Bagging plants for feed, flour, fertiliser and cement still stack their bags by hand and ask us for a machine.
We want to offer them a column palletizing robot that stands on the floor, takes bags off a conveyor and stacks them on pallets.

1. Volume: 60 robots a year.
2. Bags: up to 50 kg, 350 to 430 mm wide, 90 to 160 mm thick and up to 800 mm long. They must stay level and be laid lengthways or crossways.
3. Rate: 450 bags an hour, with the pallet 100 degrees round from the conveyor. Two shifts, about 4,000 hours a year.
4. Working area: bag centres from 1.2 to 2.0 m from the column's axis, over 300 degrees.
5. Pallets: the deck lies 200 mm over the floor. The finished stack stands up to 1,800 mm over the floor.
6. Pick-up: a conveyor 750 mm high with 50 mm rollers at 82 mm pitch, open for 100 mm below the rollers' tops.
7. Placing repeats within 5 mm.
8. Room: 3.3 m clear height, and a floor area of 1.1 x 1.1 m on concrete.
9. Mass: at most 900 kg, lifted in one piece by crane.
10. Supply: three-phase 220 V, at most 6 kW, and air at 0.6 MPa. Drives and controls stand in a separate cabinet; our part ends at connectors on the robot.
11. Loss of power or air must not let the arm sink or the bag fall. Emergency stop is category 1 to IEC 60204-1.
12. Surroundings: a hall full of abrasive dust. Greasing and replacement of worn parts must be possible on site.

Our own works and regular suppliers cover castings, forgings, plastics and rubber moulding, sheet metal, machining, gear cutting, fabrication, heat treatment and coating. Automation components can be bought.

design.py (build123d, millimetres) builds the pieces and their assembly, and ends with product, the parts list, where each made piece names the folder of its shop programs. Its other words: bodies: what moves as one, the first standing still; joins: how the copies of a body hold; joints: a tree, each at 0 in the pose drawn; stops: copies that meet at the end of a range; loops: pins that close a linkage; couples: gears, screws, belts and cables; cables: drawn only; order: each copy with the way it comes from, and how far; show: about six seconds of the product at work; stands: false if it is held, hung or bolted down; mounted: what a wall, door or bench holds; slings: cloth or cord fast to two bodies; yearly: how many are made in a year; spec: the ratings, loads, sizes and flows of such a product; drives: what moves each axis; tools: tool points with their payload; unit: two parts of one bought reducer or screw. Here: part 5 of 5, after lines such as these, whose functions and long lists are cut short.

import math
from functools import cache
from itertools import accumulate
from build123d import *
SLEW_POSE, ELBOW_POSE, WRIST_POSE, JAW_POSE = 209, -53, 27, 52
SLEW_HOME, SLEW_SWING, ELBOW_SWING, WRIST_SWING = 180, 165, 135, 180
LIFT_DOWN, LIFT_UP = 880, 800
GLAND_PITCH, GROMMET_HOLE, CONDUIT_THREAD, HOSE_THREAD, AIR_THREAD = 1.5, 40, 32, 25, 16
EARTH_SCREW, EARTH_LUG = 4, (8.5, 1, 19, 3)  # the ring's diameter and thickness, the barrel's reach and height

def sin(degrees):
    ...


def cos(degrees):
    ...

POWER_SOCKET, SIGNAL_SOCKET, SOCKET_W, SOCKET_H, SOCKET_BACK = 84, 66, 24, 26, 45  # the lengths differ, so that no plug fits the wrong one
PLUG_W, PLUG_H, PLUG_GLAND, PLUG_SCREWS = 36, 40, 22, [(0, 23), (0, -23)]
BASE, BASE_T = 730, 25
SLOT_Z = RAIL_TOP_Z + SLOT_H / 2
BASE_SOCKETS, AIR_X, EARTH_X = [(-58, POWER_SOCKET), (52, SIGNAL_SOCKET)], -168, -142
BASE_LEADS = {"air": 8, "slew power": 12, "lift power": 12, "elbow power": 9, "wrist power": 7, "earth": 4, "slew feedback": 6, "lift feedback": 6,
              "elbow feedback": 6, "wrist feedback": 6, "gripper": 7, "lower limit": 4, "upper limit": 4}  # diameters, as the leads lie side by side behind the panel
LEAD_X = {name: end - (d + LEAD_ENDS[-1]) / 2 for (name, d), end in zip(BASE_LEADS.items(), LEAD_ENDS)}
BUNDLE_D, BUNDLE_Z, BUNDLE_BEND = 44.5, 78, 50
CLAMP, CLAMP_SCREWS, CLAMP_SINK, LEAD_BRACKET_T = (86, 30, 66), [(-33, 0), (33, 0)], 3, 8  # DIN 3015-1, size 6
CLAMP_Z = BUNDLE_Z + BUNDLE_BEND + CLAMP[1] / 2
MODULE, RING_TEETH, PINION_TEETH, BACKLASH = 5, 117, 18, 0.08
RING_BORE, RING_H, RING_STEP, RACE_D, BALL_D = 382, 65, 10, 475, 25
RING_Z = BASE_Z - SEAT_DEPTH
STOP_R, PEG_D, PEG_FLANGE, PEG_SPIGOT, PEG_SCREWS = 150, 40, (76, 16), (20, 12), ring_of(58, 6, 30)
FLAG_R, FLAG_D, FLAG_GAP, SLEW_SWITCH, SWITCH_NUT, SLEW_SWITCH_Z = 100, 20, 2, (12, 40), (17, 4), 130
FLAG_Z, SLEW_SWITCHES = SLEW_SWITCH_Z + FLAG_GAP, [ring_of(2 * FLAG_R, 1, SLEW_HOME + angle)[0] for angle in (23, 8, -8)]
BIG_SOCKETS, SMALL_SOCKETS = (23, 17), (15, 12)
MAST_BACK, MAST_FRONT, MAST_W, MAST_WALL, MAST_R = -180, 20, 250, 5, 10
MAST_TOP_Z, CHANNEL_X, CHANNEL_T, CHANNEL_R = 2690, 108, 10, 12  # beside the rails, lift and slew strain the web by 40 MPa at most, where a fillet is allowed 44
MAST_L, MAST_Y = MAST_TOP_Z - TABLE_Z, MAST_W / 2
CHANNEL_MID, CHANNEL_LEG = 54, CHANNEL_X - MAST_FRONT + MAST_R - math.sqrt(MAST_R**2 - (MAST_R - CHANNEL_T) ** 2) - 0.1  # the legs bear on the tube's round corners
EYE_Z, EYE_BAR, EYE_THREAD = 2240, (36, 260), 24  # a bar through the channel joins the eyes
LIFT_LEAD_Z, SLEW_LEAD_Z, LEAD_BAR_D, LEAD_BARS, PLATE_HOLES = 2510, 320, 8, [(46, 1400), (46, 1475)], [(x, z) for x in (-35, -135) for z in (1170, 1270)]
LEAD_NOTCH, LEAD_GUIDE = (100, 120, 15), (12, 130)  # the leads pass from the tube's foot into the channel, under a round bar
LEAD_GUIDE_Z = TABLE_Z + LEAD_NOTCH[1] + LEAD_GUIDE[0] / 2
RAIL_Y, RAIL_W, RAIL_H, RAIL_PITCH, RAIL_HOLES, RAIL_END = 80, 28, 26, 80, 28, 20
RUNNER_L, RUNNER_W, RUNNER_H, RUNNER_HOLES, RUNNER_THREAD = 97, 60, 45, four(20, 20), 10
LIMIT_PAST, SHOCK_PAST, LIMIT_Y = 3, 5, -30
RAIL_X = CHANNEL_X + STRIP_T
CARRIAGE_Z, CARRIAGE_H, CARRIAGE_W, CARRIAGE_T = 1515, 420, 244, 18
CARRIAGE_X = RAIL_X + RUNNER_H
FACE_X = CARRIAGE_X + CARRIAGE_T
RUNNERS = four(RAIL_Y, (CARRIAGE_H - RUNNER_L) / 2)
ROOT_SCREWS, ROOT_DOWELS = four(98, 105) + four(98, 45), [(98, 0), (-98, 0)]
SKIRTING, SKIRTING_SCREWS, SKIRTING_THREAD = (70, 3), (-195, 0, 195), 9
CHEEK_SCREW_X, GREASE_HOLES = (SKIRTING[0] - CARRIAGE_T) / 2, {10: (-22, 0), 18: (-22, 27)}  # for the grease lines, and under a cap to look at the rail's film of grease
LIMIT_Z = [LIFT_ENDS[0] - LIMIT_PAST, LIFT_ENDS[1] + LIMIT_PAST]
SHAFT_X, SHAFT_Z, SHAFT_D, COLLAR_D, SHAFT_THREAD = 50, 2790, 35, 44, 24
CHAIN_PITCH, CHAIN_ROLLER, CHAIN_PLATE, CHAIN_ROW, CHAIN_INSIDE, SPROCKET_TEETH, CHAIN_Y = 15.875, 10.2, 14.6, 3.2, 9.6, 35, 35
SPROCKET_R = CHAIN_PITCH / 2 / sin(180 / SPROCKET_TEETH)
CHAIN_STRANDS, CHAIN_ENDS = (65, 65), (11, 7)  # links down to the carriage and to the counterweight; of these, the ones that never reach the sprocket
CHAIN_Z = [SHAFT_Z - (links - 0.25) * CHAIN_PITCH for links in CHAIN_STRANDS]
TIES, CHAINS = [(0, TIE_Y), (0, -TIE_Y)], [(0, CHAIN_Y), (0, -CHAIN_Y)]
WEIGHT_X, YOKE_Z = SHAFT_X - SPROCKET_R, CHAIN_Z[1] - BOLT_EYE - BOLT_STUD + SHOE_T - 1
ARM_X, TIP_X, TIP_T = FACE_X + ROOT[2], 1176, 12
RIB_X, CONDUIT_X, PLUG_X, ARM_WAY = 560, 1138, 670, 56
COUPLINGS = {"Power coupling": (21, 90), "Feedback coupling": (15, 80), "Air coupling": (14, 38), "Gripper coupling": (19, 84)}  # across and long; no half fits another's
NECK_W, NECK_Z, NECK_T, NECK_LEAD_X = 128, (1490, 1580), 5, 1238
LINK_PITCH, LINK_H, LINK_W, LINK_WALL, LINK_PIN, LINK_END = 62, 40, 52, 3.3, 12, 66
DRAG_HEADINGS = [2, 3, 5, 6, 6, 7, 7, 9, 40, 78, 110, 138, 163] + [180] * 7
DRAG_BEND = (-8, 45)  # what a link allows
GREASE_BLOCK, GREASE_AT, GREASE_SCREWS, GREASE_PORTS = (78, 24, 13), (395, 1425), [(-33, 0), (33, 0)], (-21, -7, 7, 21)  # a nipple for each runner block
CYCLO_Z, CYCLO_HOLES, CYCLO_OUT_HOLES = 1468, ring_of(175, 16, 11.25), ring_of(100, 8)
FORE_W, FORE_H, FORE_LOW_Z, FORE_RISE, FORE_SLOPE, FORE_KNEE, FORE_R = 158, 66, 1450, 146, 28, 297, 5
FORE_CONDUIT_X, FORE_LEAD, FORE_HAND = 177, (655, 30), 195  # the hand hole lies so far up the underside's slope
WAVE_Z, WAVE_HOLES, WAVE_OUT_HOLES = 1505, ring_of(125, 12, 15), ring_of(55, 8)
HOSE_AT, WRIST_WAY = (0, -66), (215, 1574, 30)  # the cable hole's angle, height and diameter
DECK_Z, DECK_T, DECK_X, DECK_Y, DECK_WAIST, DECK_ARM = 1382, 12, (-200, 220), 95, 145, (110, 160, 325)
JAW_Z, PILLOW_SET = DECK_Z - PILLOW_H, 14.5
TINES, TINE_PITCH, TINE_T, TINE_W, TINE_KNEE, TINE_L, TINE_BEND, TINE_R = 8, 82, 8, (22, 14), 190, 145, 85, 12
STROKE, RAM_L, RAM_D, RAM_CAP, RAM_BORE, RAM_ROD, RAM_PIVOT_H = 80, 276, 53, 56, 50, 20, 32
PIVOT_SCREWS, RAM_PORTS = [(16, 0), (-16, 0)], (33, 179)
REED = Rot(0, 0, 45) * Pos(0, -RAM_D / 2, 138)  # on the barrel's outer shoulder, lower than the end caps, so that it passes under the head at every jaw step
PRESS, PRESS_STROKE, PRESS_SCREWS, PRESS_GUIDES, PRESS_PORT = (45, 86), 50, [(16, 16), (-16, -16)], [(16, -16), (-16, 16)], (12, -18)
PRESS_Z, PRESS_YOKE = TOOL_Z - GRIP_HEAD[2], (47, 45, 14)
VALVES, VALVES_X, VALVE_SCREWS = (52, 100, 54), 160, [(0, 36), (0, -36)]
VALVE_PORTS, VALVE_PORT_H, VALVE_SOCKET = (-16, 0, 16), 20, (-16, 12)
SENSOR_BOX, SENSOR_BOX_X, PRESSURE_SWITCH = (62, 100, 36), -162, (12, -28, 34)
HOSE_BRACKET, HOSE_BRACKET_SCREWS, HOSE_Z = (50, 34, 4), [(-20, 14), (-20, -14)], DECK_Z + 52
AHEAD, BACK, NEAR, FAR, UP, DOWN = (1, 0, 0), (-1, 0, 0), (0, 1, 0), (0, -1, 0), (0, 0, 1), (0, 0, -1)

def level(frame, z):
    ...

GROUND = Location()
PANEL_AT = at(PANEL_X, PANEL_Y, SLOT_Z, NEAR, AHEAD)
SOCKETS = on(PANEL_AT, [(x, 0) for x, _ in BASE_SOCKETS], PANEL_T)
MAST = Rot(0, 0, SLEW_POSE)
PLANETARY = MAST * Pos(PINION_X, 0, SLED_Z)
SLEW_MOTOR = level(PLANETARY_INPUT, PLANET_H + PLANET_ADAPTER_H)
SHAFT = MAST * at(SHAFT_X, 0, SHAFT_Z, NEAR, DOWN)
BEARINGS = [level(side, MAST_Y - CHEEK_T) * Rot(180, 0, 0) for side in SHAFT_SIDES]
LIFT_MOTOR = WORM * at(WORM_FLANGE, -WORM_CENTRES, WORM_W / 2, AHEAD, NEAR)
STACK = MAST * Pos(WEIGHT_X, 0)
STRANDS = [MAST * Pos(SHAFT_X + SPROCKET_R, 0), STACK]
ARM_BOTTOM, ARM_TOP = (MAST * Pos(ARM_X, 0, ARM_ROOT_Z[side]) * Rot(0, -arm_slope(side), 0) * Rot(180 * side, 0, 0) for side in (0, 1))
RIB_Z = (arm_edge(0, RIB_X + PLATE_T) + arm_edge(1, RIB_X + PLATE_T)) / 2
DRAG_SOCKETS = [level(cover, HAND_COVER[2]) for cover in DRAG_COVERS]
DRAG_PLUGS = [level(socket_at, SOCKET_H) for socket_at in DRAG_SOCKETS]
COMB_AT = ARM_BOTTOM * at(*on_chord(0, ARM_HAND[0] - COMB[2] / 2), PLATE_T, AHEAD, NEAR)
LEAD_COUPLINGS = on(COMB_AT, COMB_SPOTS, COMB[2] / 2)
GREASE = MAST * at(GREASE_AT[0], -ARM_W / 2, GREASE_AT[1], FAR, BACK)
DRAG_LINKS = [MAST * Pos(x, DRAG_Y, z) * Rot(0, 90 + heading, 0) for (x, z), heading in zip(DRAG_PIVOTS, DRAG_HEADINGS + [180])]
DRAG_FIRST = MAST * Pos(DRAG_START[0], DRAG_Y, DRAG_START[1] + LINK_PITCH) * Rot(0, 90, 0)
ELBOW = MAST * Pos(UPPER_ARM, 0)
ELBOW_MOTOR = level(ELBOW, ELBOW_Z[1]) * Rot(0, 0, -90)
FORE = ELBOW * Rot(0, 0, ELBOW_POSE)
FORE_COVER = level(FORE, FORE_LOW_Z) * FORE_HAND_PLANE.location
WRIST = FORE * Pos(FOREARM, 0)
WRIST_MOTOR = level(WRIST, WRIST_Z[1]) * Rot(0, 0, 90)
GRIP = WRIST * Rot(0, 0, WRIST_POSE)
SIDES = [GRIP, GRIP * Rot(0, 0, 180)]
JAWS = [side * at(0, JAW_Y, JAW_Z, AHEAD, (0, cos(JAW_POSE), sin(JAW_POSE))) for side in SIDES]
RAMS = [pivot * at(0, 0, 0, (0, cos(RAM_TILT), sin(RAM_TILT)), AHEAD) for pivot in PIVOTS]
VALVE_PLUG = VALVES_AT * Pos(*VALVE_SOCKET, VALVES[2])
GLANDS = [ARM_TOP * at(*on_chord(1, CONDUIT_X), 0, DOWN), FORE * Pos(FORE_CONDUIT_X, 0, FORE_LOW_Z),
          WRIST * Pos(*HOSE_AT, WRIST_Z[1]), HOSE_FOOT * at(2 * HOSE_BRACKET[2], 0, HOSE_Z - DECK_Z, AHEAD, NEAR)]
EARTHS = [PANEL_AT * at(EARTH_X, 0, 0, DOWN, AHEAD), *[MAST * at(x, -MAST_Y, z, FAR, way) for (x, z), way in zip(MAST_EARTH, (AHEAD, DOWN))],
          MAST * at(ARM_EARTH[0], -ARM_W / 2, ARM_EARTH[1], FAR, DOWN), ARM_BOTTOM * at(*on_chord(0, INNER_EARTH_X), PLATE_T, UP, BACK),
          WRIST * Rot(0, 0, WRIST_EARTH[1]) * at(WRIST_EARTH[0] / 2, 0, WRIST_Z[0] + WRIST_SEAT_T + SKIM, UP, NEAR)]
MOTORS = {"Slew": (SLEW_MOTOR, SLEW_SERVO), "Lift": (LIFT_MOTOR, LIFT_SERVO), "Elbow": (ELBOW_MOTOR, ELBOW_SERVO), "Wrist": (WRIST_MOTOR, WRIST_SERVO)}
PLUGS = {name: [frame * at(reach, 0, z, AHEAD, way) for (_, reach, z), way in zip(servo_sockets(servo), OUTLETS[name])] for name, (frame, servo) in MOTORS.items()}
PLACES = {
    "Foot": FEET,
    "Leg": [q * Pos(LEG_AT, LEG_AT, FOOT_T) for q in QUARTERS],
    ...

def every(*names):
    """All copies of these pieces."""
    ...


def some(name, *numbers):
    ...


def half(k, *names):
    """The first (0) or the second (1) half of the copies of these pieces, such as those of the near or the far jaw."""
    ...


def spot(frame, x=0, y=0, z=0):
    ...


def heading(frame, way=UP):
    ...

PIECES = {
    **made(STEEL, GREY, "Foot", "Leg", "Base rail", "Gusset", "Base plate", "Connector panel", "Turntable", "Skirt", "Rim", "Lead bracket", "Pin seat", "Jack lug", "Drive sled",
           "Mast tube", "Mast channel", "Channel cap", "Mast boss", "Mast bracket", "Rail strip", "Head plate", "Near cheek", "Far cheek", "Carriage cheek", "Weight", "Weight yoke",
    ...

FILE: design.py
LINKS = [f"drag link {k + 1}" for k in range(len(DRAG_HEADINGS))]
JAW_NAMES = ("near", "far")

BODIES = {
    "base": every("Foot", "Base plate"),
    "mast": (every("Ring inner", "Ring balls", "Ring seal", "Turntable", "Table screw", "Table grommet", "Port plug", "Skirt", "Rim", "Slew peg", "Jack lug", "Jack screw", "Jack nut", "Drive sled",
                   "Ring nipple", "Peg screw", "Slew flag", "Eye bar", "Lead guide", "Mast grommet", "Switch screw", "Torque boss", "Torque shell",
                   "Sled washer", "Sled screw", "Planetary case", "Planetary adapter", "Key hole plug", "Gearbox screw", "Slew stator", "Slew brake", "Slew encoder", "Mast tube", "Hatch cover",
                   "Hatch screw", "Mast channel", "Channel cap", "Mast boss", "Mast bracket", "Lead bar", "Mast cover", "Mast socket cover", "Mast cover screw", "Eye bolt", "Rating plate",
                   "Rail strip", "Rail", "Rail screw", "Stop bar", "Stop bar screw", "Shock absorber", "Shock nut", "Lift switch", "Head plate", "Near cheek", "Far cheek", "Head screw", "Head dowel",
                   "Flange bearing", "Bearing screw", "Bearing nut", "Worm case", "Worm cap", "Worm seal", "Torque arm", "Torque arm screw", "Torque bush", "Torque sleeve", "Torque washer",
                   "Torque screw", "Lift stator", "Lift brake", "Lift encoder", "Hood", "Near hood side", "Far hood side", "Hood screw", "Lower bellows", "Upper bellows", "Bellows screw", "Drag end")
             + some("Earth lug", 2, 3) + some("Earth screw", 2, 3) + every("Motor screw")[:8] + some("Power plug", 1, 2) + some("Feedback plug", 1, 2)
             + some("Socket screw", 5, 6) + half(0, "Drag screw", "Drag socket", "Drag plug", "Plug screw") + ["Zero mark-2"]),
    "slew pinion": every("Planetary output", "Pinion") + ["End washer-1", "End screw-1"],
    "slew rotor": every("Slew rotor", "Planetary sun") + ["Hub set screw-1"],
    "head shaft": (every("Head shaft", "Sprocket", "Sprocket key", "Sprocket set screw", "Shim ring", "Flange bearing ring", "Bearing set screw", "Shaft spacer", "Gearbox key", "Worm wheel")
                   + ["End washer-2", "End screw-2"]),
    "lift rotor": every("Lift rotor", "Worm") + ["Hub set screw-2"],
    "counterweight": every("Weight", "Weight yoke", "Guide shoe", "Tie rod", "Tie washer", "Tie nut", "Weight chain") + half(1, "Chain bolt", "Chain nut", "Chain lock nut"),
    "arm": (every("Carriage plate", "Runner block", "Runner screw", "Chain anchor", "Lift striker", "Anchor screw", "Carriage cheek", "Cheek screw", "Grease cap", "Grease grommet", "Clip screw", "Carriage chain",
                  "Root flange", "Root dowel", "Root screw", "Near web", "Far web", "Arm top", "Arm bottom", "Arm rib", "Arm tip", "Arm bracket", "Arm socket cover", "Coupling comb", *COUPLINGS, "Grease block",
                  "Grease block screw", "Neck top", "Neck bottom", "Neck side", "Blanking plug", "Drag start", "Elbow shell", "Elbow seat", "Cycloidal case", "Cycloidal screw", "Elbow lid",
                  "Elbow seal", "Elbow lid screw", "Elbow stator", "Elbow brake", "Elbow encoder", "Elbow dog")
            + half(0, "Chain bolt", "Chain nut", "Chain lock nut") + half(1, "Drag screw", "Drag socket", "Drag plug", "Plug screw") + every("Motor screw")[8:] + every("Arm cover screw")[:8]
            + some("Socket screw", 7, 8) + some("Earth lug", 4, 5) + some("Earth screw", 4, 5) + ["Power plug-3", "Feedback plug-3", "Grommet-1", "Conduit gland-1", "Arm cover-1", "Zero mark-3"]),
    "elbow rotor": every("Elbow rotor", "Cycloidal input", "Elbow input screw"),
    "forearm": (every("Cycloidal output", "Hub shell", "Hub disc", "Hub screw", "Hub cover", "Cover screw", "Elbow stop", "Elbow pad", "Stop screw", "Forearm top", "Forearm bottom", "Forearm side",
                      "Wrist shell", "Wrist seat", "Wave case", "Wave screw", "Wrist lid", "Wrist seal", "Wrist lid screw", "Wrist stator", "Wrist encoder", "Wrist motor screw", "Wrist plug")
                + every("Arm cover screw")[8:] + ["Arm cover-2", "Output plug-1", "Signal plug-1", "Conduit gland-2", "Hose gland-1", "Grommet-2", "Zero mark-4", "Wrist mark-1", "Earth lug-6", "Earth screw-6"]),
    "wrist rotor": every("Wrist rotor", "Wave generator", "Wrist input screw"),
    "gripper": (every("Flexspline", "Tool flange", "Flange screw", "Tool dowel", "Gripper head", "Tool screw", "Post", "Post screw", "Deck", "Deck screw", "Press cylinder", "Press screw",
                      "Valve island", "Sensor box", "Fitting screw", "Hose bracket", "Hose bracket screw", "Pillow block", "Pillow screw", "Pivot bracket")
                + some("Clevis pin", 1, 3) + some("Clevis clip", 1, 3) + ["Output plug-2", "Signal plug-2", "Hose gland-2", "Wrist mark-2"]),
    "press": every("Press rod", "Press pad", "Pad facing", "Pad hanger", "Pad washer", "Pad screw"),
    **{link: [copy] for link, copy in zip(LINKS, every("Drag link"))},
}
for k, side in enumerate(JAW_NAMES):
    BODIES[f"{side} jaw"] = half(k, "Jaw shaft", "Pillow ring", "Pillow set screw", "Jaw lever", "Crank", "Crank bush", "Lever pin", "Crank pin", "Tine bar", "Tine", "Tine sleeve", "Lever screw")
    BODIES[f"{side} cylinder"] = half(k, "Jaw cylinder")
    BODIES[f"{side} rod"] = half(k, "Jaw rod") + half(k, "Clevis pin")[1:] + half(k, "Clevis clip")[1:]


def joined(how, firsts, seconds):
    return [[a, b, how] for a in firsts for b in seconds]


FRAME_RAILS = ["Base rail-1", "Switch rail-1", "Base rail-2", "Base rail-3"]

# Steel is MIG welded with fillets of 4 to 6 mm; the hood, the stainless jaws and the pad are TIG welded.
# The neck's sides are bevelled and welded through at both ends, and the forearm's at the hub
# The seams of the channel cap and of the elbow's stop lie in chamfers and are dressed flush; beads and chamfers are left out
JOINS = [
    *[join for k in (1, 2, 3, 4) for join in joined("weld", [f"Leg-{k}"], [f"Foot-{k}", FRAME_RAILS[k - 1], FRAME_RAILS[k - 2], "Base plate-1"])],
    *[join for k in (1, 2, 3, 4) for join in joined("weld", some("Gusset", 2 * k - 1, 2 * k), [f"Foot-{k}", f"Leg-{k}"])],
    *joined("weld", every("Connector panel"), ["Base rail-1", "Base plate-1"]),
    ["Lead bracket-1", FRAME_RAILS[0], "weld"], ["Pin seat-1", FRAME_RAILS[3], "weld"],
    *joined("weld", every("Buffer lug") + ["Pin seat-2"], every("Base plate")),
    *joined("weld", every("Turntable"), every("Skirt", "Slew flag", "Mast tube", "Mast channel")),
    ["Lead guide-1", "Mast tube-1", "weld"], ["Torque boss-1", "Torque arm-1", "weld"],
    *joined("weld", every("Skirt"), every("Rim", "Jack lug")),
    *joined("weld", every("Mast channel"), every("Mast tube", "Channel cap", "Mast boss", "Eye bar", "Mast bracket", "Lead bar", "Rail strip")),
    *joined("weld", every("Head plate"), every("Near cheek", "Far cheek")),
    *joined("weld", every("Hood"), every("Near hood side", "Far hood side")),
    *joined("weld", every("Root flange", "Arm tip"), every("Near web", "Far web", "Arm top", "Arm bottom")),
    *joined("weld", every("Near web", "Far web"), every("Arm top", "Arm bottom")),
    *joined("weld", every("Arm rib"), every("Near web", "Far web", "Arm bottom")),
    *joined("weld", every("Arm bracket"), every("Far web")),
    *joined("weld", every("Arm tip", "Elbow shell"), every("Neck top", "Neck bottom", "Neck side")),
    *joined("weld", every("Neck side"), every("Neck top", "Neck bottom")),
    *joined("weld", every("Hub shell", "Wrist shell"), every("Forearm top", "Forearm bottom", "Forearm side")),
    *joined("weld", every("Forearm side"), every("Forearm top", "Forearm bottom")),
    ["Elbow seat-1", "Elbow shell-1", "weld"], ["Hub disc-1", "Hub shell-1", "weld"], ["Wrist seat-1", "Wrist shell-1", "weld"],
    *joined("weld", every("Elbow dog"), every("Elbow seat", "Elbow shell")),
    *joined("weld", every("Elbow stop"), every("Hub disc", "Hub shell")),
    *joined("weld", every("Press pad"), every("Pad hanger")),
    *[join for k in (0, 1) for join in joined("weld", half(k, "Tine"), half(k, "Tine bar"))],
    *[[ring, wall, "press"] for ring, wall in zip(every("Mast grommet", "Grommet"), ["Mast channel-1", "Mast channel-1", "Neck top-1", "Forearm top-1"])],
    *joined("press", every("Table grommet"), every("Turntable")),
    ["Grease grommet-1", "Carriage cheek-2", "press"],
    *joined("press", every(*COUPLINGS), every("Coupling comb")), ["Coupling comb-1", "Arm bottom-1", "glue"],
    *[[soft, holder, "press"] for soft, holder in zip(every("Grease cap", "Tine sleeve"), every("Carriage cheek", "Tine"))],
    *[[plate, wall, "glue"] for plate, wall in zip(every("Zero mark", "Wrist mark", "Rating plate", "Pad facing"),
                                                   every("Base plate", "Mast channel", "Elbow dog", "Hub disc", "Wrist shell", "Tool flange", "Mast channel", "Press pad"))],
    ["Rocker pin-1", "Base plate-1", "press"], ["Torque shell-1", "Torque boss-1", "press"],
    *joined("press", every("Head dowel"), every("Channel cap")),
    *joined("press", every("Root dowel"), every("Carriage plate")),
    ["Tool dowel-1", "Gripper head-1", "press"],
    *[[bush, crank, "press"] for bush, crank in zip(every("Crank bush"), every("Crank"))],
    *[[pin, hub, "press"] for pin, hub in zip(every("Lever pin", "Crank pin"), every("Jaw lever", "Crank"))],
    *[[pin, shaft, "press"] for k in (0, 1) for pin in half(k, "Lever pin", "Crank pin") for shaft in half(k, "Jaw shaft")],
    *[[chain, bolt, "linked"] for chain, bolt in zip(every("Carriage chain", "Weight chain"), every("Chain bolt"))],
    *[[clip, pin, "snap"] for clip, pin in zip(every("Clevis clip"), every("Clevis pin"))],
]


def joint(name, kind, parent, child, frame, way=UP, **more):
    return {"name": name, "type": kind, "on": parent, "moves": child, "at": spot(frame), "axis": heading(frame, way), **more}


SLEW_OFF = SLEW_HOME - SLEW_POSE
JOINTS = [
    joint("slew", "hinge", "base", "mast", level(MAST, RING_Z + RING_H / 2), range=[SLEW_OFF - SLEW_SWING, SLEW_OFF + SLEW_SWING]),
    joint("lift", "slide", "mast", "arm", MAST * Pos(CARRIAGE_X, 0, CARRIAGE_Z), range=[-LIFT_DOWN, LIFT_UP]),
    joint("elbow", "hinge", "arm", "forearm", level(ELBOW, CYCLO_Z + 22), range=[-ELBOW_SWING - ELBOW_POSE, ELBOW_SWING - ELBOW_POSE]),
    joint("wrist", "hinge", "forearm", "gripper", level(WRIST, WAVE_Z + 22), range=[-WRIST_SWING - WRIST_POSE, WRIST_SWING - WRIST_POSE]),
    joint("slew pinion", "hinge", "mast", "slew pinion", PLANETARY),
    joint("slew rotor", "hinge", "mast", "slew rotor", SLEW_MOTOR),
    joint("head shaft", "hinge", "mast", "head shaft", SHAFT),
    joint("lift rotor", "hinge", "mast", "lift rotor", LIFT_MOTOR),
    joint("counterweight", "slide", "mast", "counterweight", level(STACK, YOKE_Z), range=[-LIFT_UP, LIFT_DOWN]),
    joint("elbow rotor", "hinge", "arm", "elbow rotor", ELBOW_MOTOR),
    joint("wrist rotor", "hinge", "forearm", "wrist rotor", WRIST_MOTOR),
    joint("press", "slide", "gripper", "press", level(GRIP, PRESS_Z - PRESS[1]), DOWN, range=[0, PRESS_STROKE]),
    *[joint(f"{side} jaw", "hinge", "gripper", f"{side} jaw", jaw, DOWN) for side, jaw in zip(JAW_NAMES, JAWS)],
    *[joint(f"{side} cylinder", "hinge", "gripper", f"{side} cylinder", ram, AHEAD) for side, ram in zip(JAW_NAMES, RAMS)],
    *[joint(f"{side} grip", "slide", f"{side} cylinder", f"{side} rod", level(ram, 150), range=[0, STROKE]) for side, ram in zip(JAW_NAMES, RAMS)],
    *[joint(link, "hinge", parent, link, frame, NEAR, limp=True, range=[end - after + before for end in DRAG_BEND])
      for link, parent, frame, before, after in zip(LINKS, ["arm"] + LINKS, DRAG_LINKS, [0] + DRAG_HEADINGS, DRAG_HEADINGS)],
]


# ---------------------------------------------------------------- Cables
def station(body, frame, point, way):
    return [body, spot(frame, *point), heading(frame, way)]


def course(body, frame, *rows):
    return [station(body, frame, point, way) for point, way in rows]


def bundle(stations, count, radius):
    """So many strands side by side on a circle round one course, and last the one in their middle."""
    ways = [Vector(way) for _, _, way in stations]
    sides = [Plane((0, 0, 0), z_dir=ways[0]).x_dir]
    for a, b in zip(ways, ways[1:]):
        sides.append((sides[-1] - (a + b) * (sides[-1].dot(b) / (1 + a.dot(b)))).normalized())
    shift = lambda side, way, k: (side * cos(360 * k / count) + way.cross(side) * sin(360 * k / count)) * radius
    return [[[body, [round(v, 2) for v in Vector(point) + shift(side, Vector(way), k)], way] for (body, point, way), side in zip(stations, sides)] for k in range(count)] + [stations]


def cable(d, finish, *parts):
    return {"d": d, "finish": finish, "through": sum(parts, [])}


def from_socket(which, pin, row=0):
    return [station("base", SOCKETS[which], (pin, row, -SOCKET_BACK), DOWN)]


def into_plug(body, plug, d):
    return [station(body, plug, (2 * d, 0, 1.4 * d), BACK)]


def into_motor(body, joint, which):
    return into_plug(body, PLUGS[joint][which], MOTORS[joint][1]["sockets"][which])

def earth_lug(body, which, way):
    return [station(body, EARTHS[which], (EARTH_LUG[2], 0, EARTH_LUG[3]), way)]


def gland_mouth(body, which, way):
    return [station(body, GLANDS[which], (0, 0, 1.2 * (CONDUIT_THREAD if which < 2 else HOSE_THREAD)), way)]


# The bundle runs along the lead bracket, bends up into the clamp on the slew's axis, leans through turntable and notch into the channel, and rises there
TRUNK = (course("base", GROUND, ((-22, STOP_R + 35, BUNDLE_Z), (0.5, -1, -0.1)), ((0, FLAG_R, BUNDLE_Z), FAR), ((0, BUNDLE_BEND, BUNDLE_Z), FAR),
                ((0, 0, BUNDLE_Z + BUNDLE_BEND), UP), ((0, 0, CLAMP_Z + CLAMP[1] / 2), UP))
         + course("mast", MAST, *[((MAST_FRONT + LEAD_GUIDE[0] + BUNDLE_D / 2, 0, z), UP) for z in (LEAD_GUIDE_Z, LEAD_BARS[0][1] - 250)]))
THICK_LEADS, LANE_X = ("slew power", "lift power"), 64
IN_TRUNK = dict(zip(THICK_LEADS, bundle(TRUNK, 2, 6))) | dict(zip([name for name in BASE_LEADS if name not in THICK_LEADS], bundle(TRUNK, len(BASE_LEADS) - 2, 17)))


def through_base(name):
    """From the connector panel into the bundle, in which the two thickest leads lie in the middle."""
    x = LEAD_X[name]
    which = x > LEAD_X["earth"]
    start = [station("base", PANEL_AT, (AIR_X, 0, -10), DOWN)] if name == "air" else from_socket(which, x - BASE_SOCKETS[which][0] / 2, -3)
    return start + IN_TRUNK[name]


def lane(y, *heights, x=LANE_X):
    """Up the mast's channel."""
    return course("mast", MAST, *[((x, y, z), UP) for z in heights])


def into_limit(k, way):
    return course("mast", MAST, ((70, LIMIT_Y + way * 20, LIMIT_Z[k] - way * 45), (0, -0.4 * way, way)), ((CHANNEL_X - CHANNEL_T, LIMIT_Y, LIMIT_Z[k]), AHEAD), ((CHANNEL_X, LIMIT_Y, LIMIT_Z[k]), AHEAD))


# Nothing ties the bundle between the clamp and the lower bar in the channel, 1.24 m: the slew twists it by 133 degrees a metre at most, where its torsion cables
# and hose take 180, and bends it to no less than 220 mm. The leads to the slew's motor and the lower limit switch come down again from the bar
TIE_Z = LEAD_BARS[0][1]
TO_SLEW = bundle(lane(-8, TIE_Z) + course("mast", MAST, ((LANE_X, -54, TIE_Z + 46), FAR), ((LANE_X, -100, TIE_Z), DOWN), ((CHANNEL_MID, -66, 600), DOWN), ((CHANNEL_MID, -62, 385), DOWN),
                                          ((CHANNEL_MID, CHANNEL_T - MAST_Y, SLEW_LEAD_Z), FAR), ((5, -172, SLEW_LEAD_Z), BACK), ((-170, -160, SLEW_LEAD_Z + 5), (-1, 0.3, 0.1))), 4, 6.5)
TO_LIFT = bundle(lane(70, TIE_Z, LEAD_BARS[1][1]) + lane(70, EYE_Z, x=86) + lane(55, LIFT_LEAD_Z - 65, x=CHANNEL_MID)
                 + course("mast", MAST, ((CHANNEL_MID, MAST_Y - CHANNEL_T, LIFT_LEAD_Z), NEAR), ((18, 172, 2552), (-0.8, 0.1, 1)), ((-58, 152, 2616), (-1, -0.4, 0.45))), 3, 5.3)
UP_MAST = bundle(lane(28, TIE_Z, LEAD_BARS[1][1]), 6, 8.5)
DRAG_MOUTH = (POWER_SOCKET / 2 + 3 + PLUG_GLAND, 0, PLUG_H / 2)
IN_DRAG = bundle([station("mast", DRAG_PLUGS[0], DRAG_MOUTH, AHEAD), station("mast", DRAG_LINKS[-1], (LINK_END, 0, 0), BACK)]
                 + [station(link, frame, (LINK_PITCH / 2, 0, 0), BACK) for link, frame in zip(LINKS + ["mast"], DRAG_LINKS)][::-1]
                 + [station("arm", DRAG_FIRST, (LINK_PITCH - LINK_END, 0, 0), BACK), station("arm", DRAG_PLUGS[1], DRAG_MOUTH, BACK)], 6, 8.5)
IN_ARM = bundle(course("arm", MAST, ((525, 18, RIB_Z), (1, -0.1, 0)), ((RIB_X + 60, 0, RIB_Z), AHEAD), ((880, 0, 1510), AHEAD)), 6, 8.5)
TO_ELBOW = bundle(course("arm", MAST, ((CONDUIT_X - 40, 0, 1515), AHEAD), ((TIP_X, 0, 1525), (1, 0, 0.15)), ((NECK_LEAD_X, 0, NECK_Z[1] - 5), UP), ((NECK_LEAD_X + 1, 0, NECK_Z[1] + 10), (0.1, 0, 1))), 2, 4)
ARCH = (gland_mouth("arm", 0, UP) + course("arm", MAST, ((1215, -15, 1815), (0.75, -0.1, 0.65)), ((1350, -55, 1882), (1, -0.4, 0)))
        + course("forearm", FORE, ((165, 25, 1760), (0.35, 0.05, -1))) + gland_mouth("forearm", 1, DOWN))
TO_FOREARM = bundle([station("arm", GLANDS[0], (0, 0, -10), UP)] + ARCH
                    + course("forearm", FORE, ((FORE_CONDUIT_X, 0, FORE_LOW_Z - 8), DOWN), ((FORE_CONDUIT_X + 40, 0, 1406), AHEAD), ((FORE_KNEE, 0, 1416), (1, 0, 0.3)), ((520, 0, 1531), (1, 0, 0.5))), 4, 6.1)
TO_WRIST = bundle(course("forearm", FORE, ((605, 22, 1552), (1, 0.15, 0.1)), ((*FORE_LEAD, 1596), (0.35, 0, 1))), 2, 3.7)
# This conduit hangs free; over the last 20 degrees of the wrist's range it leans on the forearm's side
LOOP = (gland_mouth("forearm", 2, UP) + course("forearm", WRIST * Rot(0, 0, WRIST_POSE), ((-12, -60, 1745), (0.35, 0, 1)), ((88, -50, 1830), AHEAD))
        + course("gripper", GRIP, ((208, -30, 1705), (0.5, 0.05, -0.85)), ((352, -52, 1452), (0.55, -0.15, -0.8)), ((412, 0, 1378), (0, 1, -0.2)), ((327, 39, 1397), (-0.6, -0.55, 0.6)))
        + gland_mouth("gripper", 3, DOWN))
TO_GRIPPER = bundle(course("forearm", FORE, ((640, -40, 1566), (1, -0.2, 0.1)), ((716, -52, WRIST_WAY[1]), (1, -0.1, 0)), ((750, -56, WRIST_WAY[1] - 2), (1, -0.2, 0)))
                    + [station("forearm", GLANDS[2], (0, 0, -6), UP)] + LOOP + [station("gripper", GLANDS[3], (0, 0, -8), DOWN)], 2, 3.8)


def to_arm(k, name, finish, *onward):
    """A line in its lengths: up the mast to a socket, from plug to plug in the drag chain, and along the arm; those to the forearm part once more at a coupling."""
    d, pin = BASE_LEADS[name], (12 * k - 30, 0, -SOCKET_BACK)
    in_arm = [station("arm", DRAG_SOCKETS[1], pin, DOWN)] + IN_ARM[k]
    lengths = [cable(d, finish, through_base(name), UP_MAST[k], [station("mast", DRAG_SOCKETS[0], pin, UP)]), cable(d, finish, IN_DRAG[k])]
    if k >= len(LEAD_COUPLINGS):
        return lengths + [cable(d, finish, in_arm, *onward)]
    before, after = ([station("arm", LEAD_COUPLINGS[k], (0, 0, end * list(COUPLINGS.values())[k][1] / 2), UP)] for end in (-1, 1))
    return lengths + [cable(d, finish, in_arm, before), cable(d, finish, after, TO_FOREARM[k], *onward)]


def air_line(start, side, port, *rows):
    """From a cylinder's fitting round into the valve island."""
    x, y, z = VALVES_X + VALVE_PORTS[port], VALVES[1] / 2 + 6, DECK_Z + DECK_T + VALVE_PORT_H
    return cable(6, AIR, [start], course("gripper", GRIP, *rows, ((x, side * (y + 32 + 14 * port), z + 32), DOWN), ((x, side * y, z), (0, -side, 0))))


def ram_port(k, which):
    """The mouth of the rear (0) or front (1) fitting on the near (0) or far (1) cylinder."""
    return station(f"{JAW_NAMES[k]} cylinder", RAMS[k], (RAM_CAP / 2 + 6, -6, RAM_PORTS[which]), FAR)


def lift_chain(y):
    """A row of plates in a roller chain's running length: from the carriage up, round the pitch circle beside the sprocket's teeth, and down to the counterweight."""
    front, back = (z + links * CHAIN_PITCH + CHAIN_PLATE / 2 for z, links in zip(CHAIN_Z, CHAIN_ENDS))
    wrap = [station("head shaft" if a == 90 else "mast", MAST, (SHAFT_X + SPROCKET_R * cos(a), y, SHAFT_Z + SPROCKET_R * sin(a)), (-sin(a), 0, cos(a))) for a in range(0, 181, 45)]
    return cable(CHAIN_ROW, "blackened steel", [station("arm", STRANDS[0], (0, y, front), UP)], wrap, [station("counterweight", STRANDS[1], (0, y, back), DOWN)])


def grease_line(port, runner):
    """From the block on the arm, in through the carriage's far cheek, and between rail and carriage plate to the inner end of a runner block."""
    side, way = (math.copysign(1, v) for v in runner)
    hole, gap = FACE_X - SKIRTING[0] / 2 + GREASE_HOLES[min(GREASE_HOLES)][0] + 1.5 * side, (RAIL_X + RAIL_H + CARRIAGE_X) / 2
    z, spread = CARRIAGE_Z + 1.5 * way, port / 3
    across = [((gap, -RAIL_Y, z + 3 * way), NEAR), ((gap, RAIL_Y - 40, z + 3 * way), NEAR)] if side > 0 else [((gap - 8, -RAIL_Y - 22, z + 32 * way), (0.5, 0.5, way))]
    return cable(3, "#d9d9d2 plastic", [station("arm", GREASE, (port, GREASE_BLOCK[1] / 2, GREASE_BLOCK[2] / 2), NEAR)],
                 course("arm", MAST, ((320, -105, 1345 + spread), BACK), ((205, -133, 1440 + spread), (-0.6, -0.1, 0.8)), ((hole + 16, -142, z), (-1, 0, 0.1)), ((hole, -CARRIAGE_W / 2, z), NEAR),
                        *across, ((gap, runner[0], CARRIAGE_Z + runner[1] - way * RUNNER_L / 2), (0, 0, way))))


def switch_lead(k):
    """Beside the bundle, and under the peg's path to a slew switch; its slack lets the bracket be drawn out."""
    (x, y), foot, low = SLEW_SWITCHES[k], SLEW_SWITCH_Z - SLEW_SWITCH[1], BUNDLE_Z - 4
    return cable(4, SWITCH_LEAD, from_socket(1, -18 + 4.5 * k, 6),
                 course("base", GROUND, ((-65, 195, low + 4.5 * k), (-1, -0.6, -0.1)), ((-225 - 4.5 * k, 110, low), FAR), ((x - 40, y, low), AHEAD), ((x, y, foot), UP)))


VALVES_TOP, SENSOR_BOX_TOP = (DECK_Z + DECK_T + box[2] for box in (VALVES, SENSOR_BOX))
POWER, FEEDBACK, AIR, EARTH, SWITCH_LEAD = "#c3c6c9 rubber", "#b4b8bb rubber", "#f2c21a plastic", "#8fb020 plastic", "black rubber"

# Supply, all from the cabinet, which has a breaker for each drive, a 2 A fuse in each 24 V line and the air's filter, regulator and dump valve.
# The stop button and the guards work its two-channel safety relay, a stop of category 1 after IEC 60204-1: the four drives ramp down, and after 0.6 s
# lose their torque while the spring brakes of slew, lift and elbow close. A limit switch takes the torque and closes the brakes at once, and latches.
# If the mains fail, the brakes close and the drives short their windings; loaded and at full speed, the slew then runs on 30 degrees and the elbow 10.
# The same relay dumps the air and cuts the valves' 24 V. The valves stay as they were, so that the jaws neither move nor drop the bag.
#   power socket, 3 x 220 V from the servo drives: slew 9 A (20 A peak) and lift 10 A (25 A peak), each in 4 x 2.5 mm2; elbow 5 A (14 A peak) in
#     4 x 1 mm2; wrist 2.8 A (8.5 A peak) in 4 x 0.5 mm2. Each lead carries its motor's earth, and the first three a pair for the brake, 24 V 1 A.
#   signal socket: four encoder leads, 5 V 0.2 A each, which also bring the thermal protectors to the drives; 24 V 2 A from the PLC for the slew's
#     reference switch and two limit switches, the lift's two limit switches, and the gripper's lead, which feeds six valve coils, reads the reed
#     switches and the pressure switch, and has an earth core.
#   earth: 4 mm2 from the power socket to the base and the mast, and on over the lift to the arm and over the elbow to the forearm.
#   air inlet: 0.6 MPa in 8 mm hose to the valve island, whose check valves keep the jaws shut if the air fails.
# The leads are tied to the lead bracket, to the bars in the channel, at the small grommets and at the drag chain's end links, and wear a sleeve against
# chafing from the clamp up to the bars; ties and sleeve are left out
CABLES = [
    *[lift_chain(y + side * (CHAIN_INSIDE + CHAIN_ROW) / 2) for _, y in CHAINS for side in (-1, 1)],
    cable(BASE_LEADS["slew power"], POWER, through_base("slew power"), TO_SLEW[0], course("mast", MAST, ((-268, -80, 420), (-0.25, 0.3, 1))), into_motor("mast", "Slew", 0)),
    cable(BASE_LEADS["slew feedback"], FEEDBACK, through_base("slew feedback"), TO_SLEW[2], course("mast", MAST, ((-222, -40, 420), (0, 0.5, 1)), ((-226, 6, 600), UP)), into_motor("mast", "Slew", 1)),
    cable(BASE_LEADS["lift power"], POWER, through_base("lift power"), TO_LIFT[0],
          course("mast", MAST, ((-118, 133, 2680), UP), ((-82, 133, 2775), (0.3, 0, 1)), ((-70, 175, 2820), NEAR), ((-112, 215, 2812), (-1, 0, -0.3))), into_motor("mast", "Lift", 0)),
    cable(BASE_LEADS["lift feedback"], FEEDBACK, through_base("lift feedback"), TO_LIFT[1],
          course("mast", MAST, ((-130, 133, 2680), UP), ((-126, 133, 2785), UP), ((-150, 165, 2828), (-1, 0.5, 0)), ((-236, 178, 2795), (-1, 0.05, -0.25))), into_motor("mast", "Lift", 1)),
    *to_arm(0, "wrist power", POWER, TO_WRIST[0], into_motor("forearm", "Wrist", 0)),
    *to_arm(1, "wrist feedback", FEEDBACK, TO_WRIST[1], into_motor("forearm", "Wrist", 1)),
    *to_arm(2, "air", AIR, TO_GRIPPER[0], course("gripper", GRIP, ((VALVES_X + VALVES[0] / 2 + 8, 0, HOSE_Z - 4), BACK))),
    *to_arm(3, "gripper", FEEDBACK, TO_GRIPPER[1], into_plug("gripper", VALVE_PLUG, SMALL_SOCKETS[1])),
    *to_arm(4, "elbow power", POWER, TO_ELBOW[0], course("arm", MAST, ((1285, -60, 1648), (1, -0.9, 0.3))), into_motor("arm", "Elbow", 0)),
    *to_arm(5, "elbow feedback", FEEDBACK, TO_ELBOW[1], course("arm", MAST, ((1288, -50, 1668), (1, -0.6, 0.9))), into_motor("arm", "Elbow", 1)),
    cable(BASE_LEADS["lower limit"], SWITCH_LEAD, through_base("lower limit"), TO_SLEW[1][:4], into_limit(0, -1)),
    cable(BASE_LEADS["upper limit"], SWITCH_LEAD, through_base("upper limit"), TO_LIFT[2][:3], into_limit(1, 1)),
    *[switch_lead(k) for k in range(len(SLEW_SWITCHES))],
    cable(4, EARTH, from_socket(0, -27), course("base", PANEL_AT, ((-98, 0, -54), BACK), ((-111, 0, -30), UP)), earth_lug("base", 0, BACK)),
    cable(BASE_LEADS["earth"], EARTH, through_base("earth"), TO_SLEW[3][:6], course("mast", MAST, ((12, -155, 302), (-1, 0.1, -0.4))), earth_lug("mast", 1, BACK)),
    cable(4, EARTH, earth_lug("mast", 2, AHEAD), IN_DRAG[-1][1:-1], earth_lug("arm", 3, BACK)),
    cable(4, EARTH, earth_lug("arm", 4, AHEAD), course("arm", MAST, ((CONDUIT_X - 35, 22, 1520), UP)), TO_FOREARM[-1],
          course("forearm", FORE, ((650, -56, 1561), (1, -0.2, 0.05)), ((712, -54, 1566), (0.85, 0.5, 0)), ((721, -26, 1561), (-0.15, 1, -0.25))), earth_lug("forearm", 5, BACK)),
    cable(28, "#333538 plastic", ARCH),
    cable(20, "#333538 plastic", LOOP),
    *[grease_line(port, runner) for port, runner in zip(GREASE_PORTS, RUNNERS)],
    air_line(ram_port(0, 1), 1, 0, ((128, 112, 1470), (0.6, -0.8, 0))),
    air_line(ram_port(0, 0), -1, 0, ((137, -32, 1456), (0.4, -1, 0.1))),
    *[air_line(station("gripper", GRIP, (PRESS_PORT[0], side * (PRESS[0] / 2 + 10), PRESS_Z + PRESS_PORT[1]), (0, side, 0)), side, 1,
               ((20, side * 110, 1466), (0.3, side, 0.6)), ((100, side * 155, 1492), AHEAD)) for side in (1, -1)],
    air_line(ram_port(1, 0), 1, 2, ((-137, 32, 1456), (-0.4, 1, 0.1)), ((-115, 120, 1478), (0.7, 0.7, 0.2)), ((50, 172, 1495), AHEAD)),
    air_line(ram_port(1, 1), -1, 2, ((-70, -155, 1488), (1, -0.3, 0.25)), ((50, -172, 1495), AHEAD)),
    cable(5, AIR, course("gripper", GRIP, ((VALVES_X + 16, 30, VALVES_TOP), UP), ((186, 8, 1498), (0, -0.8, 0.6)), ((160, -62, 1514), (-0.7, -0.7, 0)), ((90, -102, 1490), (-1, -0.2, -0.2)),
                         ((-70, -102, 1488), BACK), ((-135, -58, 1500), (-0.5, 0.85, 0)),
                         ((SENSOR_BOX_X + PRESSURE_SWITCH[0], PRESSURE_SWITCH[1], SENSOR_BOX_TOP + PRESSURE_SWITCH[2]), DOWN))),
    cable(4, SWITCH_LEAD, course("gripper", GRIP, ((VALVES_X, -20, VALVES_TOP), UP), ((95, -96, 1474), (-1, -0.25, 0)), ((-90, -98, 1474), BACK), ((-170, -66, 1466), (-0.6, 0.7, -0.3)),
                                 ((SENSOR_BOX_X - 18, -34, SENSOR_BOX_TOP), DOWN))),
    *[cable(3, SWITCH_LEAD, [station(f"{side} cylinder", ram * REED, (5, -4, 0), AHEAD)], course("gripper", frame, ((116, 70, 1426), (0, -1, -0.5)), ((reach, 47, 1419), AHEAD)))
      for side, ram, frame, reach in zip(JAW_NAMES, RAMS, SIDES, (VALVES_X - VALVES[0] / 2, -SENSOR_BOX_X - SENSOR_BOX[0] / 2))],
]


# ---------------------------------------------------------------- Order of assembly
def put(copies, way=UP, travel=100, frame=GROUND):
    return {"put": copies, "from": heading(frame, way), "travel": travel}


def each(name, travel=60, way=UP, only=slice(None)):
    """These copies, each from its own side: one step for all that come the same way."""
    steps = {}
    for copy, place in list(zip(every(name), PLACES[name]))[only]:
        steps.setdefault(tuple(heading(place, way)), put([], way, travel, place))["put"].append(copy)
    return list(steps.values())


def group(name, first, *steps):
    return {"group": name, "steps": [{"put": first}, *steps]}


def motor_steps(k, *fittings):
    """One of the three braked motors, with its screws, its plugs and these fittings."""
    joint, (frame, _) = list(MOTORS.items())[k]
    return [put(every(*[f"{joint} {part}" for part in ("stator", "rotor", "brake", "encoder")]), UP, 150, frame), *each("Motor screw", 320, only=slice(4 * k, 4 * k + 4)),
            *[step for name in ("Power plug", "Feedback plug", *fittings) for step in each(name, only=slice(k, k + 1))]]


def drag_socket(k):
    return [*each("Drag socket", only=slice(k, k + 1)), *each("Socket screw", only=slice(4 + 2 * k, 6 + 2 * k)), *each("Drag plug", only=slice(k, k + 1)),
            *each("Plug screw", only=slice(2 * k, 2 * k + 2))]


def chain_bolts(k):
    return [put(half(k, "Chain nut")), put(half(k, "Chain bolt"), UP, 150), put(half(k, "Chain lock nut"), DOWN, 60)]


def earth(first, last):
    return [*each("Earth lug", 30, only=slice(first, last)), *each("Earth screw", only=slice(first, last))]


def jaw_group(k):
    jaw, mine = JAWS[k], lambda name: slice(k * len(PLACES[name]) // 2, (k + 1) * len(PLACES[name]) // 2)
    pillows = zip(half(k, "Pillow block"), half(k, "Pillow ring"), half(k, "Jaw lever"), (UP, DOWN))
    return group(f"{JAW_NAMES[k]} shaft", half(k, "Jaw shaft"),
                 put(half(k, "Crank"), UP, 200, jaw), put(half(k, "Crank bush"), UP, 30, jaw), *each("Crank pin", only=mine("Crank pin")),
                 *[step for housing, ring, lever, way in pillows for step in (put([housing, ring], way, 100, jaw), put([lever], way, 60, jaw))],
                 *each("Lever pin", only=mine("Lever pin")), *each("Pillow set screw", only=mine("Pillow set screw")))


def tine_group(k):
    return group(f"{JAW_NAMES[k]} tines", half(k, "Tine bar"), put(half(k, "Tine"), BACK, 60, JAWS[k]), *each("Tine sleeve", 120, DOWN, slice(k * TINES, (k + 1) * TINES)))


ORDER = [
    # Base
    {"put": every("Foot")}, put(every("Leg")), put(FRAME_RAILS[::2], UP, 200), put(FRAME_RAILS[1::2], UP, 200), put(every("Gusset"), UP, 200),
    put(every("Connector panel", "Lead bracket") + ["Pin seat-1"]), group("base plate", every("Base plate"), put(every("Buffer lug") + ["Pin seat-2"], DOWN)), put(["@base plate"]),
    put(every("Stop rocker"), AHEAD, 260), put(every("Rocker pin")),
    *each("Floor anchor", 100), *each("Floor washer"), *each("Floor nut"), put(every("Power socket", "Signal socket", "Air inlet"), UP, 60, PANEL_AT), *each("Socket screw", only=slice(4)), *earth(0, 1),
    put(["Zero mark-1"]), put(every("Ring gear", "Ring inner", "Ring balls", "Ring seal")), *each("Ring screw", 100),
    # Mast. The ring's seat is cut after the last weld, and the peg is screwed on after that
    group("mast", every("Turntable"), put(every("Slew flag"), DOWN), put(every("Skirt"), DOWN), put(every("Rim")), put(every("Jack lug"), BACK, 60, MAST),
          put(every("Mast tube")), put(every("Lead guide"), AHEAD, 60, MAST), put(every("Mast channel"), UP, 2500), put(every("Channel cap")), put(every("Mast boss", "Eye bar"), NEAR, 280, MAST),
          *each("Lead bar", 260), put(every("Mast bracket"), FAR, 60, MAST), *each("Rail strip"), put(every("Slew peg", "Table grommet"), DOWN, 60), *each("Peg screw", 120),
          *each("Head dowel"), *each("Rail"), *each("Rail screw"), put(every("Runner block")[2:], UP, 1500), put(every("Runner block")[:2], UP, 1200)),
    put(["@mast"], UP, 300), *each("Table screw", 100), *each("Port plug"), *each("Ring nipple"),
    # Buffers, clamp and switches go in through the slot, and are changed that way while the robot stands
    put(every("Slew buffer"), AHEAD, 220), *each("Buffer screw", 160),
    {"put": every("Lead clamp"), "path": [[-10, 0, 0], [0, 0, SLOT_Z - CLAMP_Z], [-BASE / 2 - CLAMP[2], 0, 0]]}, *each("Clamp screw", BASE / 2 + 50),
    group("slew switches", every("Switch bracket"), put(every("Slew switch")), *each("Switch nut")),
    {"put": ["@slew switches"], "path": [[0, 0, 12], [-BASE / 2, 0, 0]]}, *each("Switch bracket screw"),
    *each("Eye bolt"), *earth(1, 3), *each("Mast grommet"), put(["Rating plate-1", "Zero mark-2"], NEAR, 60, MAST), *each("Lift switch"), *each("Switch screw"),
    *[step for k in (0, 1) for step in (group(f"stop bar {k + 1}", half(k, "Stop bar"), *each("Shock absorber", only=slice(k, k + 1)), *each("Shock nut", only=slice(k, k + 1))),
                                        put([f"@stop bar {k + 1}"], AHEAD, 80, MAST))],
    *each("Stop bar screw"), put(every("Mast cover", "Mast socket cover"), FAR, 60, MAST), *each("Mast cover screw"), *drag_socket(0),
    # Slew drive
    group("slew drive", every("Drive sled"), put(every("Planetary case", "Planetary adapter", "Planetary output", "Planetary sun")), *each("Gearbox screw", 220),
          put(every("Pinion"), DOWN), put(["End washer-1"], DOWN), put(["End screw-1"], DOWN)),
    put(["@slew drive"], UP, 200), *each("Sled washer", 250), *each("Sled screw", 250), put(every("Jack screw"), BACK, 80, MAST), put(every("Jack nut"), BACK, 60, MAST),
    *motor_steps(0, "Hub set screw", "Key hole plug"),
    # Carriage and counterweight. Until the chains and the braked motor are fitted, the one stands on a prop and the other hangs on a bar through the mast;
    # prop and bar are the fitter's, and are left out
    group("carriage", every("Carriage plate"), *each("Root dowel"), put(every("Chain anchor", "Lift striker"), BACK, 80, MAST), *each("Anchor screw"), *chain_bolts(0)),
    put(["@carriage"], AHEAD, 200, MAST), *each("Runner screw"), *each("Carriage cheek"), *each("Cheek screw"), *each("Grease cap"), put(every("Grease grommet"), FAR, 30, MAST),
    group("yoke", every("Weight yoke"), *chain_bolts(1)),
    group("counterweight", every("Guide shoe")[:2], *[put([copy]) for copy in every("Weight")], put(every("Guide shoe")[2:]), put(["@yoke"]),
          put(every("Tie rod"), UP, 600), *each("Tie washer"), *each("Tie nut")),
    put(["@counterweight"], UP, 1600),
    # Head. The chains are joined to the counterweight through the hatch
    group("head", every("Head plate"), put(every("Near cheek", "Far cheek"))), put(["@head"]), *each("Head screw", 200),
    put(every("Upper bellows"), AHEAD, 200, MAST), *each("Clip screw", only=slice(2)), *each("Bellows screw", 40, only=slice(2, 4)),
    group("head shaft", every("Head shaft"), *each("Sprocket key"), *each("Sprocket", 300), *each("Sprocket set screw", 40), put(every("Shim ring"), NEAR, 250, MAST),
          *[put([f"Flange bearing-{k + 1}", f"Flange bearing ring-{k + 1}"], DOWN, 250, BEARINGS[k]) for k in (0, 1)], *each("Bearing set screw", 40),
          put(every("Shaft spacer"), NEAR, 200, MAST), put(every("Gearbox key"), DOWN)),
    put(["@head shaft"], UP, 250), *each("Bearing screw"), *each("Bearing nut", 20), {"put": every("Carriage chain", "Weight chain"), "in_place": "threaded"},
    group("hood", every("Hood"), put(every("Near hood side"), NEAR, 60, MAST), put(every("Far hood side"), FAR, 60, MAST)), put(["@hood"], UP, 300), *each("Hood screw"),
    group("torque arm", every("Torque arm"), put(every("Torque boss"), NEAR, 60, MAST), put(every("Torque shell", "Torque bush", "Torque sleeve"), NEAR, 60, MAST)),
    group("worm drive", every("Worm case", "Worm cap", "Worm seal", "Worm wheel", "Worm"), put(["@torque arm"], FAR, 60, MAST), *each("Torque arm screw")),
    put(["@worm drive"], NEAR, 200, MAST), put(["End washer-2", "Torque washer-1"], NEAR, 200, MAST), put(["End screw-2", "Torque screw-1"], NEAR, 200, MAST),
    *motor_steps(1, "Hub set screw", "Key hole plug"), put(every("Hatch cover"), BACK, 60, MAST), *each("Hatch screw"),
    put(every("Lower bellows"), AHEAD, 200, MAST), *each("Clip screw", only=slice(2, 4)), *each("Bellows screw", 40, only=slice(2)),
    # Main arm and elbow
    group("elbow housing", every("Elbow shell"), put(every("Elbow seat"), DOWN), put(every("Elbow dog"), DOWN)),
    group("arm", every("Arm bottom"), put(every("Near web"), NEAR, 60, MAST), put(every("Far web"), FAR, 60, MAST), put(every("Arm rib"), UP, 300), put(every("Arm top")),
          put(every("Root flange"), BACK, 60, MAST), put(every("Arm tip"), AHEAD, 60, MAST), put(every("Neck bottom", "Neck top"), AHEAD, 60, MAST), put(every("Neck side"), AHEAD, 160, MAST),
          put(["@elbow housing"], AHEAD, 100, MAST), put(every("Arm bracket"), FAR, 60, MAST)),
    put(["@arm"], AHEAD, 100, MAST), *[{"put": [copy], "path": [spot(MAST, 40), spot(MAST, 0, 2 * y)]} for copy, (y, _) in zip(every("Root screw"), ROOT_SCREWS)],
    *each("Grommet", only=slice(1)), *earth(3, 4), {"put": ["Earth lug-5"], "path": [[0, 0, 50], spot(MAST, -100), spot(MAST, 0, -150)]},
    *each("Earth screw", 200, only=slice(4, 5)), *each("Conduit gland", only=slice(1)), put(every("Blanking plug"), DOWN, 60, ARM_BOTTOM),
    group("couplings", every("Coupling comb"), put(every(*COUPLINGS), NEAR, 40, COMB_AT)), {"put": ["@couplings"], "path": [[0, 0, 52], spot(MAST, 0, -200)]},
    put(["Arm cover-1", "Arm socket cover-1", "Grease block-1"], FAR, 60, MAST),
    *each("Arm cover screw", only=slice(8)), *each("Grease block screw"), *drag_socket(1), *each("Zero mark", only=slice(2, 3)),
    *[{"put": [link], "in_place": "opened"} for link in every("Drag start", "Drag link", "Drag end")], *each("Drag screw", 30),
    put(every("Cycloidal case", "Cycloidal output", "Cycloidal input"), UP, 200), *each("Cycloidal screw", 150),
    group("elbow lid", every("Elbow lid"), put(every("Elbow seal"), DOWN, 30)), put(["@elbow lid"], UP, 120), *each("Elbow lid screw"), *motor_steps(2),
    put(every("Elbow input screw"), DOWN, 120), put(["Output plug-1"], DOWN),
    # Forearm and wrist
    group("wrist housing", every("Wrist shell"), put(every("Wrist seat"), DOWN)),
    group("forearm", every("Hub shell"), put(every("Hub disc")), put(every("Elbow stop")), put(every("Forearm bottom", "Forearm top"), AHEAD, 100, FORE), put(["Forearm side-1"], NEAR, 100, FORE),
          put(["Forearm side-2"], FAR, 100, FORE), put(["@wrist housing"], UP, 150), put(["Zero mark-4", "Conduit gland-2", "Grommet-2"]), *each("Elbow pad"), *each("Stop screw")),
    put(["@forearm"], DOWN), *each("Hub screw", 150), put(every("Hub cover"), DOWN), *each("Cover screw"),
    put(every("Wave case", "Flexspline", "Wave generator"), UP, 200), *each("Wave screw", 120), *earth(5, 6),
    group("wrist lid", every("Wrist lid"), put(every("Wrist seal"), DOWN, 30)), put(["@wrist lid"], UP, 120), *each("Wrist lid screw"), *each("Hose gland", only=slice(1)),
    put(every("Wrist stator", "Wrist rotor", "Wrist encoder"), UP, 150), *each("Wrist motor screw", 130), put(["Wrist plug-1", "Signal plug-1"], AHEAD, 60, WRIST_MOTOR),
    put(every("Wrist input screw"), DOWN, 120), put(["Output plug-2"], DOWN), put(["Arm cover-2"], UP, 60, FORE_COVER), *each("Arm cover screw", only=slice(8, 12)),
    put(every("Tool flange"), DOWN), *each("Flange screw"), *each("Wrist mark", 30, AHEAD),
    # Gripper: it is built on the bench, and goes on and comes off whole
    group("gripper head", every("Gripper head"), put(every("Tool dowel")), put(every("Post"), DOWN), *each("Post screw"), put(every("Press cylinder", "Press rod"), DOWN), *each("Press screw")),
    group("pad", every("Press pad"), put(every("Pad hanger")), put(every("Pad facing"), DOWN)), jaw_group(0), jaw_group(1), tine_group(0), tine_group(1),
    group("gripper", every("Deck"), put(every("Pivot bracket")), put(every("Hose bracket"), DOWN), *each("Hose bracket screw"), *each("Hose gland", only=slice(1, 2)),
          *[put([f"@{side} shaft"], (0, 0.3, -1), 150, frame) for side, frame in zip(JAW_NAMES, SIDES)], *each("Pillow screw"), *[put(half(k, "Jaw cylinder", "Jaw rod")) for k in (0, 1)],
          *each("Clevis pin", 40), *each("Clevis clip", 20, BACK), put(every("Valve island", "Sensor box")), *each("Fitting screw"), put(["Signal plug-2"]),
          put(["@gripper head"], UP, 150), *each("Deck screw"), put(["@pad"], DOWN, 120), *each("Pad washer", 20), *each("Pad screw", 20),
          *[put([f"@{side} tines"], FAR, 150, jaw) for side, jaw in zip(JAW_NAMES, JAWS)], *each("Lever screw")),
    put(["@gripper"], DOWN), *each("Tool screw", 160),
]


# ---------------------------------------------------------------- Show
def drag_chain(lift):
    """The bend rolls on by one link for every two that the arm rises."""
    drawn = [0] + DRAG_HEADINGS

    def turned(k):
        u = min(max(k - lift / 2 / LINK_PITCH, 0), len(drawn) - 1.001)
        return drawn[int(u)] + (u % 1) * (drawn[int(u) + 1] - drawn[int(u)]) - drawn[k]
    return {LINKS[k]: round(turned(k + 1) - turned(k), 2) for k in range(1, len(LINKS) - 2)}


def eased(share):
    return (1 - cos(180 * min(max(share, 0), 1))) / 2


def travel(start, end, seconds, steps, aloft=None):
    """All four axes set off and arrive together. With a bag, the lift sets off first and comes down from aloft in the last third."""
    moves = []
    for share in [(k + 1) / steps for k in range(steps)]:
        pose = {axis: round(a + (b - a) * eased(1.15 * share - 0.15 if aloft else share), 1) for axis, a, b in zip(("slew", "lift", "elbow", "wrist"), start, end)}
        if aloft:
            pose["lift"] = round(start[1] + (aloft - start[1]) * eased(1.5 * share) + (end[1] - aloft) * eased(3 * share - 2), 1)
        moves.append({"move": pose | drag_chain(pose["lift"]), "seconds": round(seconds / steps, 3), "steady": True})
    return moves


def grip(shut):
    return [{"move": {"near grip": STROKE * shut, "far grip": STROKE * shut, "press": 30 * shut}, "seconds": 0.4}]

# Down to the conveyor, grip, up and round to the pallet, lay the bag and let go. Each pose is slew, lift, elbow and wrist.
READY, CONVEYOR, PALLET, ALOFT = (0, 0, 0, 0), (0, -420, 30, -30), (110, 150, 125, -145), 430
SHOW = travel(READY, CONVEYOR, 1.1, 6) + grip(1) + travel(CONVEYOR, PALLET, 3.3, 15, ALOFT) + grip(0) + travel(PALLET, READY, 2, 8)

product = {
    "name": "Column bag palletizing robot",
    "yearly": 60,
    "pieces": PIECES,
    "bodies": BODIES,
    "joins": JOINS,
    "joints": JOINTS,
    "stops": [
        {"joint": "lift", "at": -LIFT_DOWN - SHOCK_PAST, "between": ["Lift striker-1", "Shock absorber-1"]},
        {"joint": "lift", "at": LIFT_UP + SHOCK_PAST, "between": ["Chain anchor-1", "Shock absorber-2"]},
        *[{"joint": "press", "at": end, "between": ["Press rod-1", "Press cylinder-1"]} for end in (0, PRESS_STROKE)],
        *[{"joint": f"{side} grip", "at": end, "between": half(k, "Jaw rod", "Jaw cylinder")} for k, side in enumerate(JAW_NAMES) for end in (0, STROKE)],
    ],
    "loops": [
        *[{"between": [f"{side} rod", f"{side} jaw"], "at": spot(ram, z=RAM_L), "axis": heading(ram, AHEAD)} for side, ram in zip(JAW_NAMES, RAMS)],
        {"between": [LINKS[-1], "mast"], "at": spot(DRAG_LINKS[-1]), "axis": heading(MAST, NEAR)},
    ],
    "couples": [
        {"follows": "slew pinion", "drive": "slew", "ratio": RING_TEETH / PINION_TEETH, "between": ["Pinion-1", "Ring gear-1"]},
        {"follows": "slew rotor", "drive": "slew pinion", "ratio": 30, "between": ["Planetary sun-1", "Planetary output-1"], "unit": True},
        {"follows": "head shaft", "drive": "lift", "ratio": -360 / (SPROCKET_TEETH * CHAIN_PITCH), "cable": True},
        {"follows": "counterweight", "drive": "lift", "ratio": -1, "cable": True},
        {"follows": "lift rotor", "drive": "head shaft", "ratio": 30, "between": ["Worm-1", "Worm wheel-1"], "unit": True},
        {"follows": "elbow rotor", "drive": "elbow", "ratio": 121, "between": ["Cycloidal input-1", "Cycloidal output-1"], "unit": True},
        {"follows": "wrist rotor", "drive": "wrist", "ratio": -80, "between": ["Wave generator-1", "Flexspline-1"], "unit": True},
    ],
    "slings": [["Lower bellows-1", "mast", "arm"], ["Upper bellows-1", "mast", "arm"]],
    # Motor torque x ratio x efficiency; the peaks of slew, lift and elbow are limited in the drives to what their gears bear. The cylinders work at 0.6 MPa.
    "drives": [
        {"joint": "slew", "by": ["Slew stator-1", "Slew rotor-1"], "rated": 1150, "peak": 2400, "speed": 90, "brake": True},
        {"joint": "lift", "by": ["Lift stator-1", "Lift rotor-1"], "rated": 2500, "peak": 6000, "speed": 615, "brake": True},
        {"joint": "elbow", "by": ["Elbow stator-1", "Elbow rotor-1"], "rated": 410, "peak": 1000, "speed": 120, "brake": True},
        {"joint": "wrist", "by": ["Wrist stator-1", "Wrist rotor-1"], "rated": 76, "peak": 225, "speed": 180},
        *[{"joint": f"{side} grip", "by": half(k, "Jaw cylinder", "Jaw rod"), "rated": 1060, "peak": 1180, "speed": 250} for k, side in enumerate(JAW_NAMES)],
        {"joint": "press", "by": ["Press cylinder-1", "Press rod-1"], "rated": 435, "peak": 480, "speed": 250},
    ],
    "tools": [{"on": "Deck-1", "at": spot(GRIP, z=JAW_Z - 100), "payload_kg": 50}],
    "cables": CABLES,
    "order": ORDER,
    "show": SHOW,
    "stands": False,
    "mounted": every("Foot", "Floor anchor"),
    "spec": {"grams": 711000, "volts": 220, "watts": 5400},
}
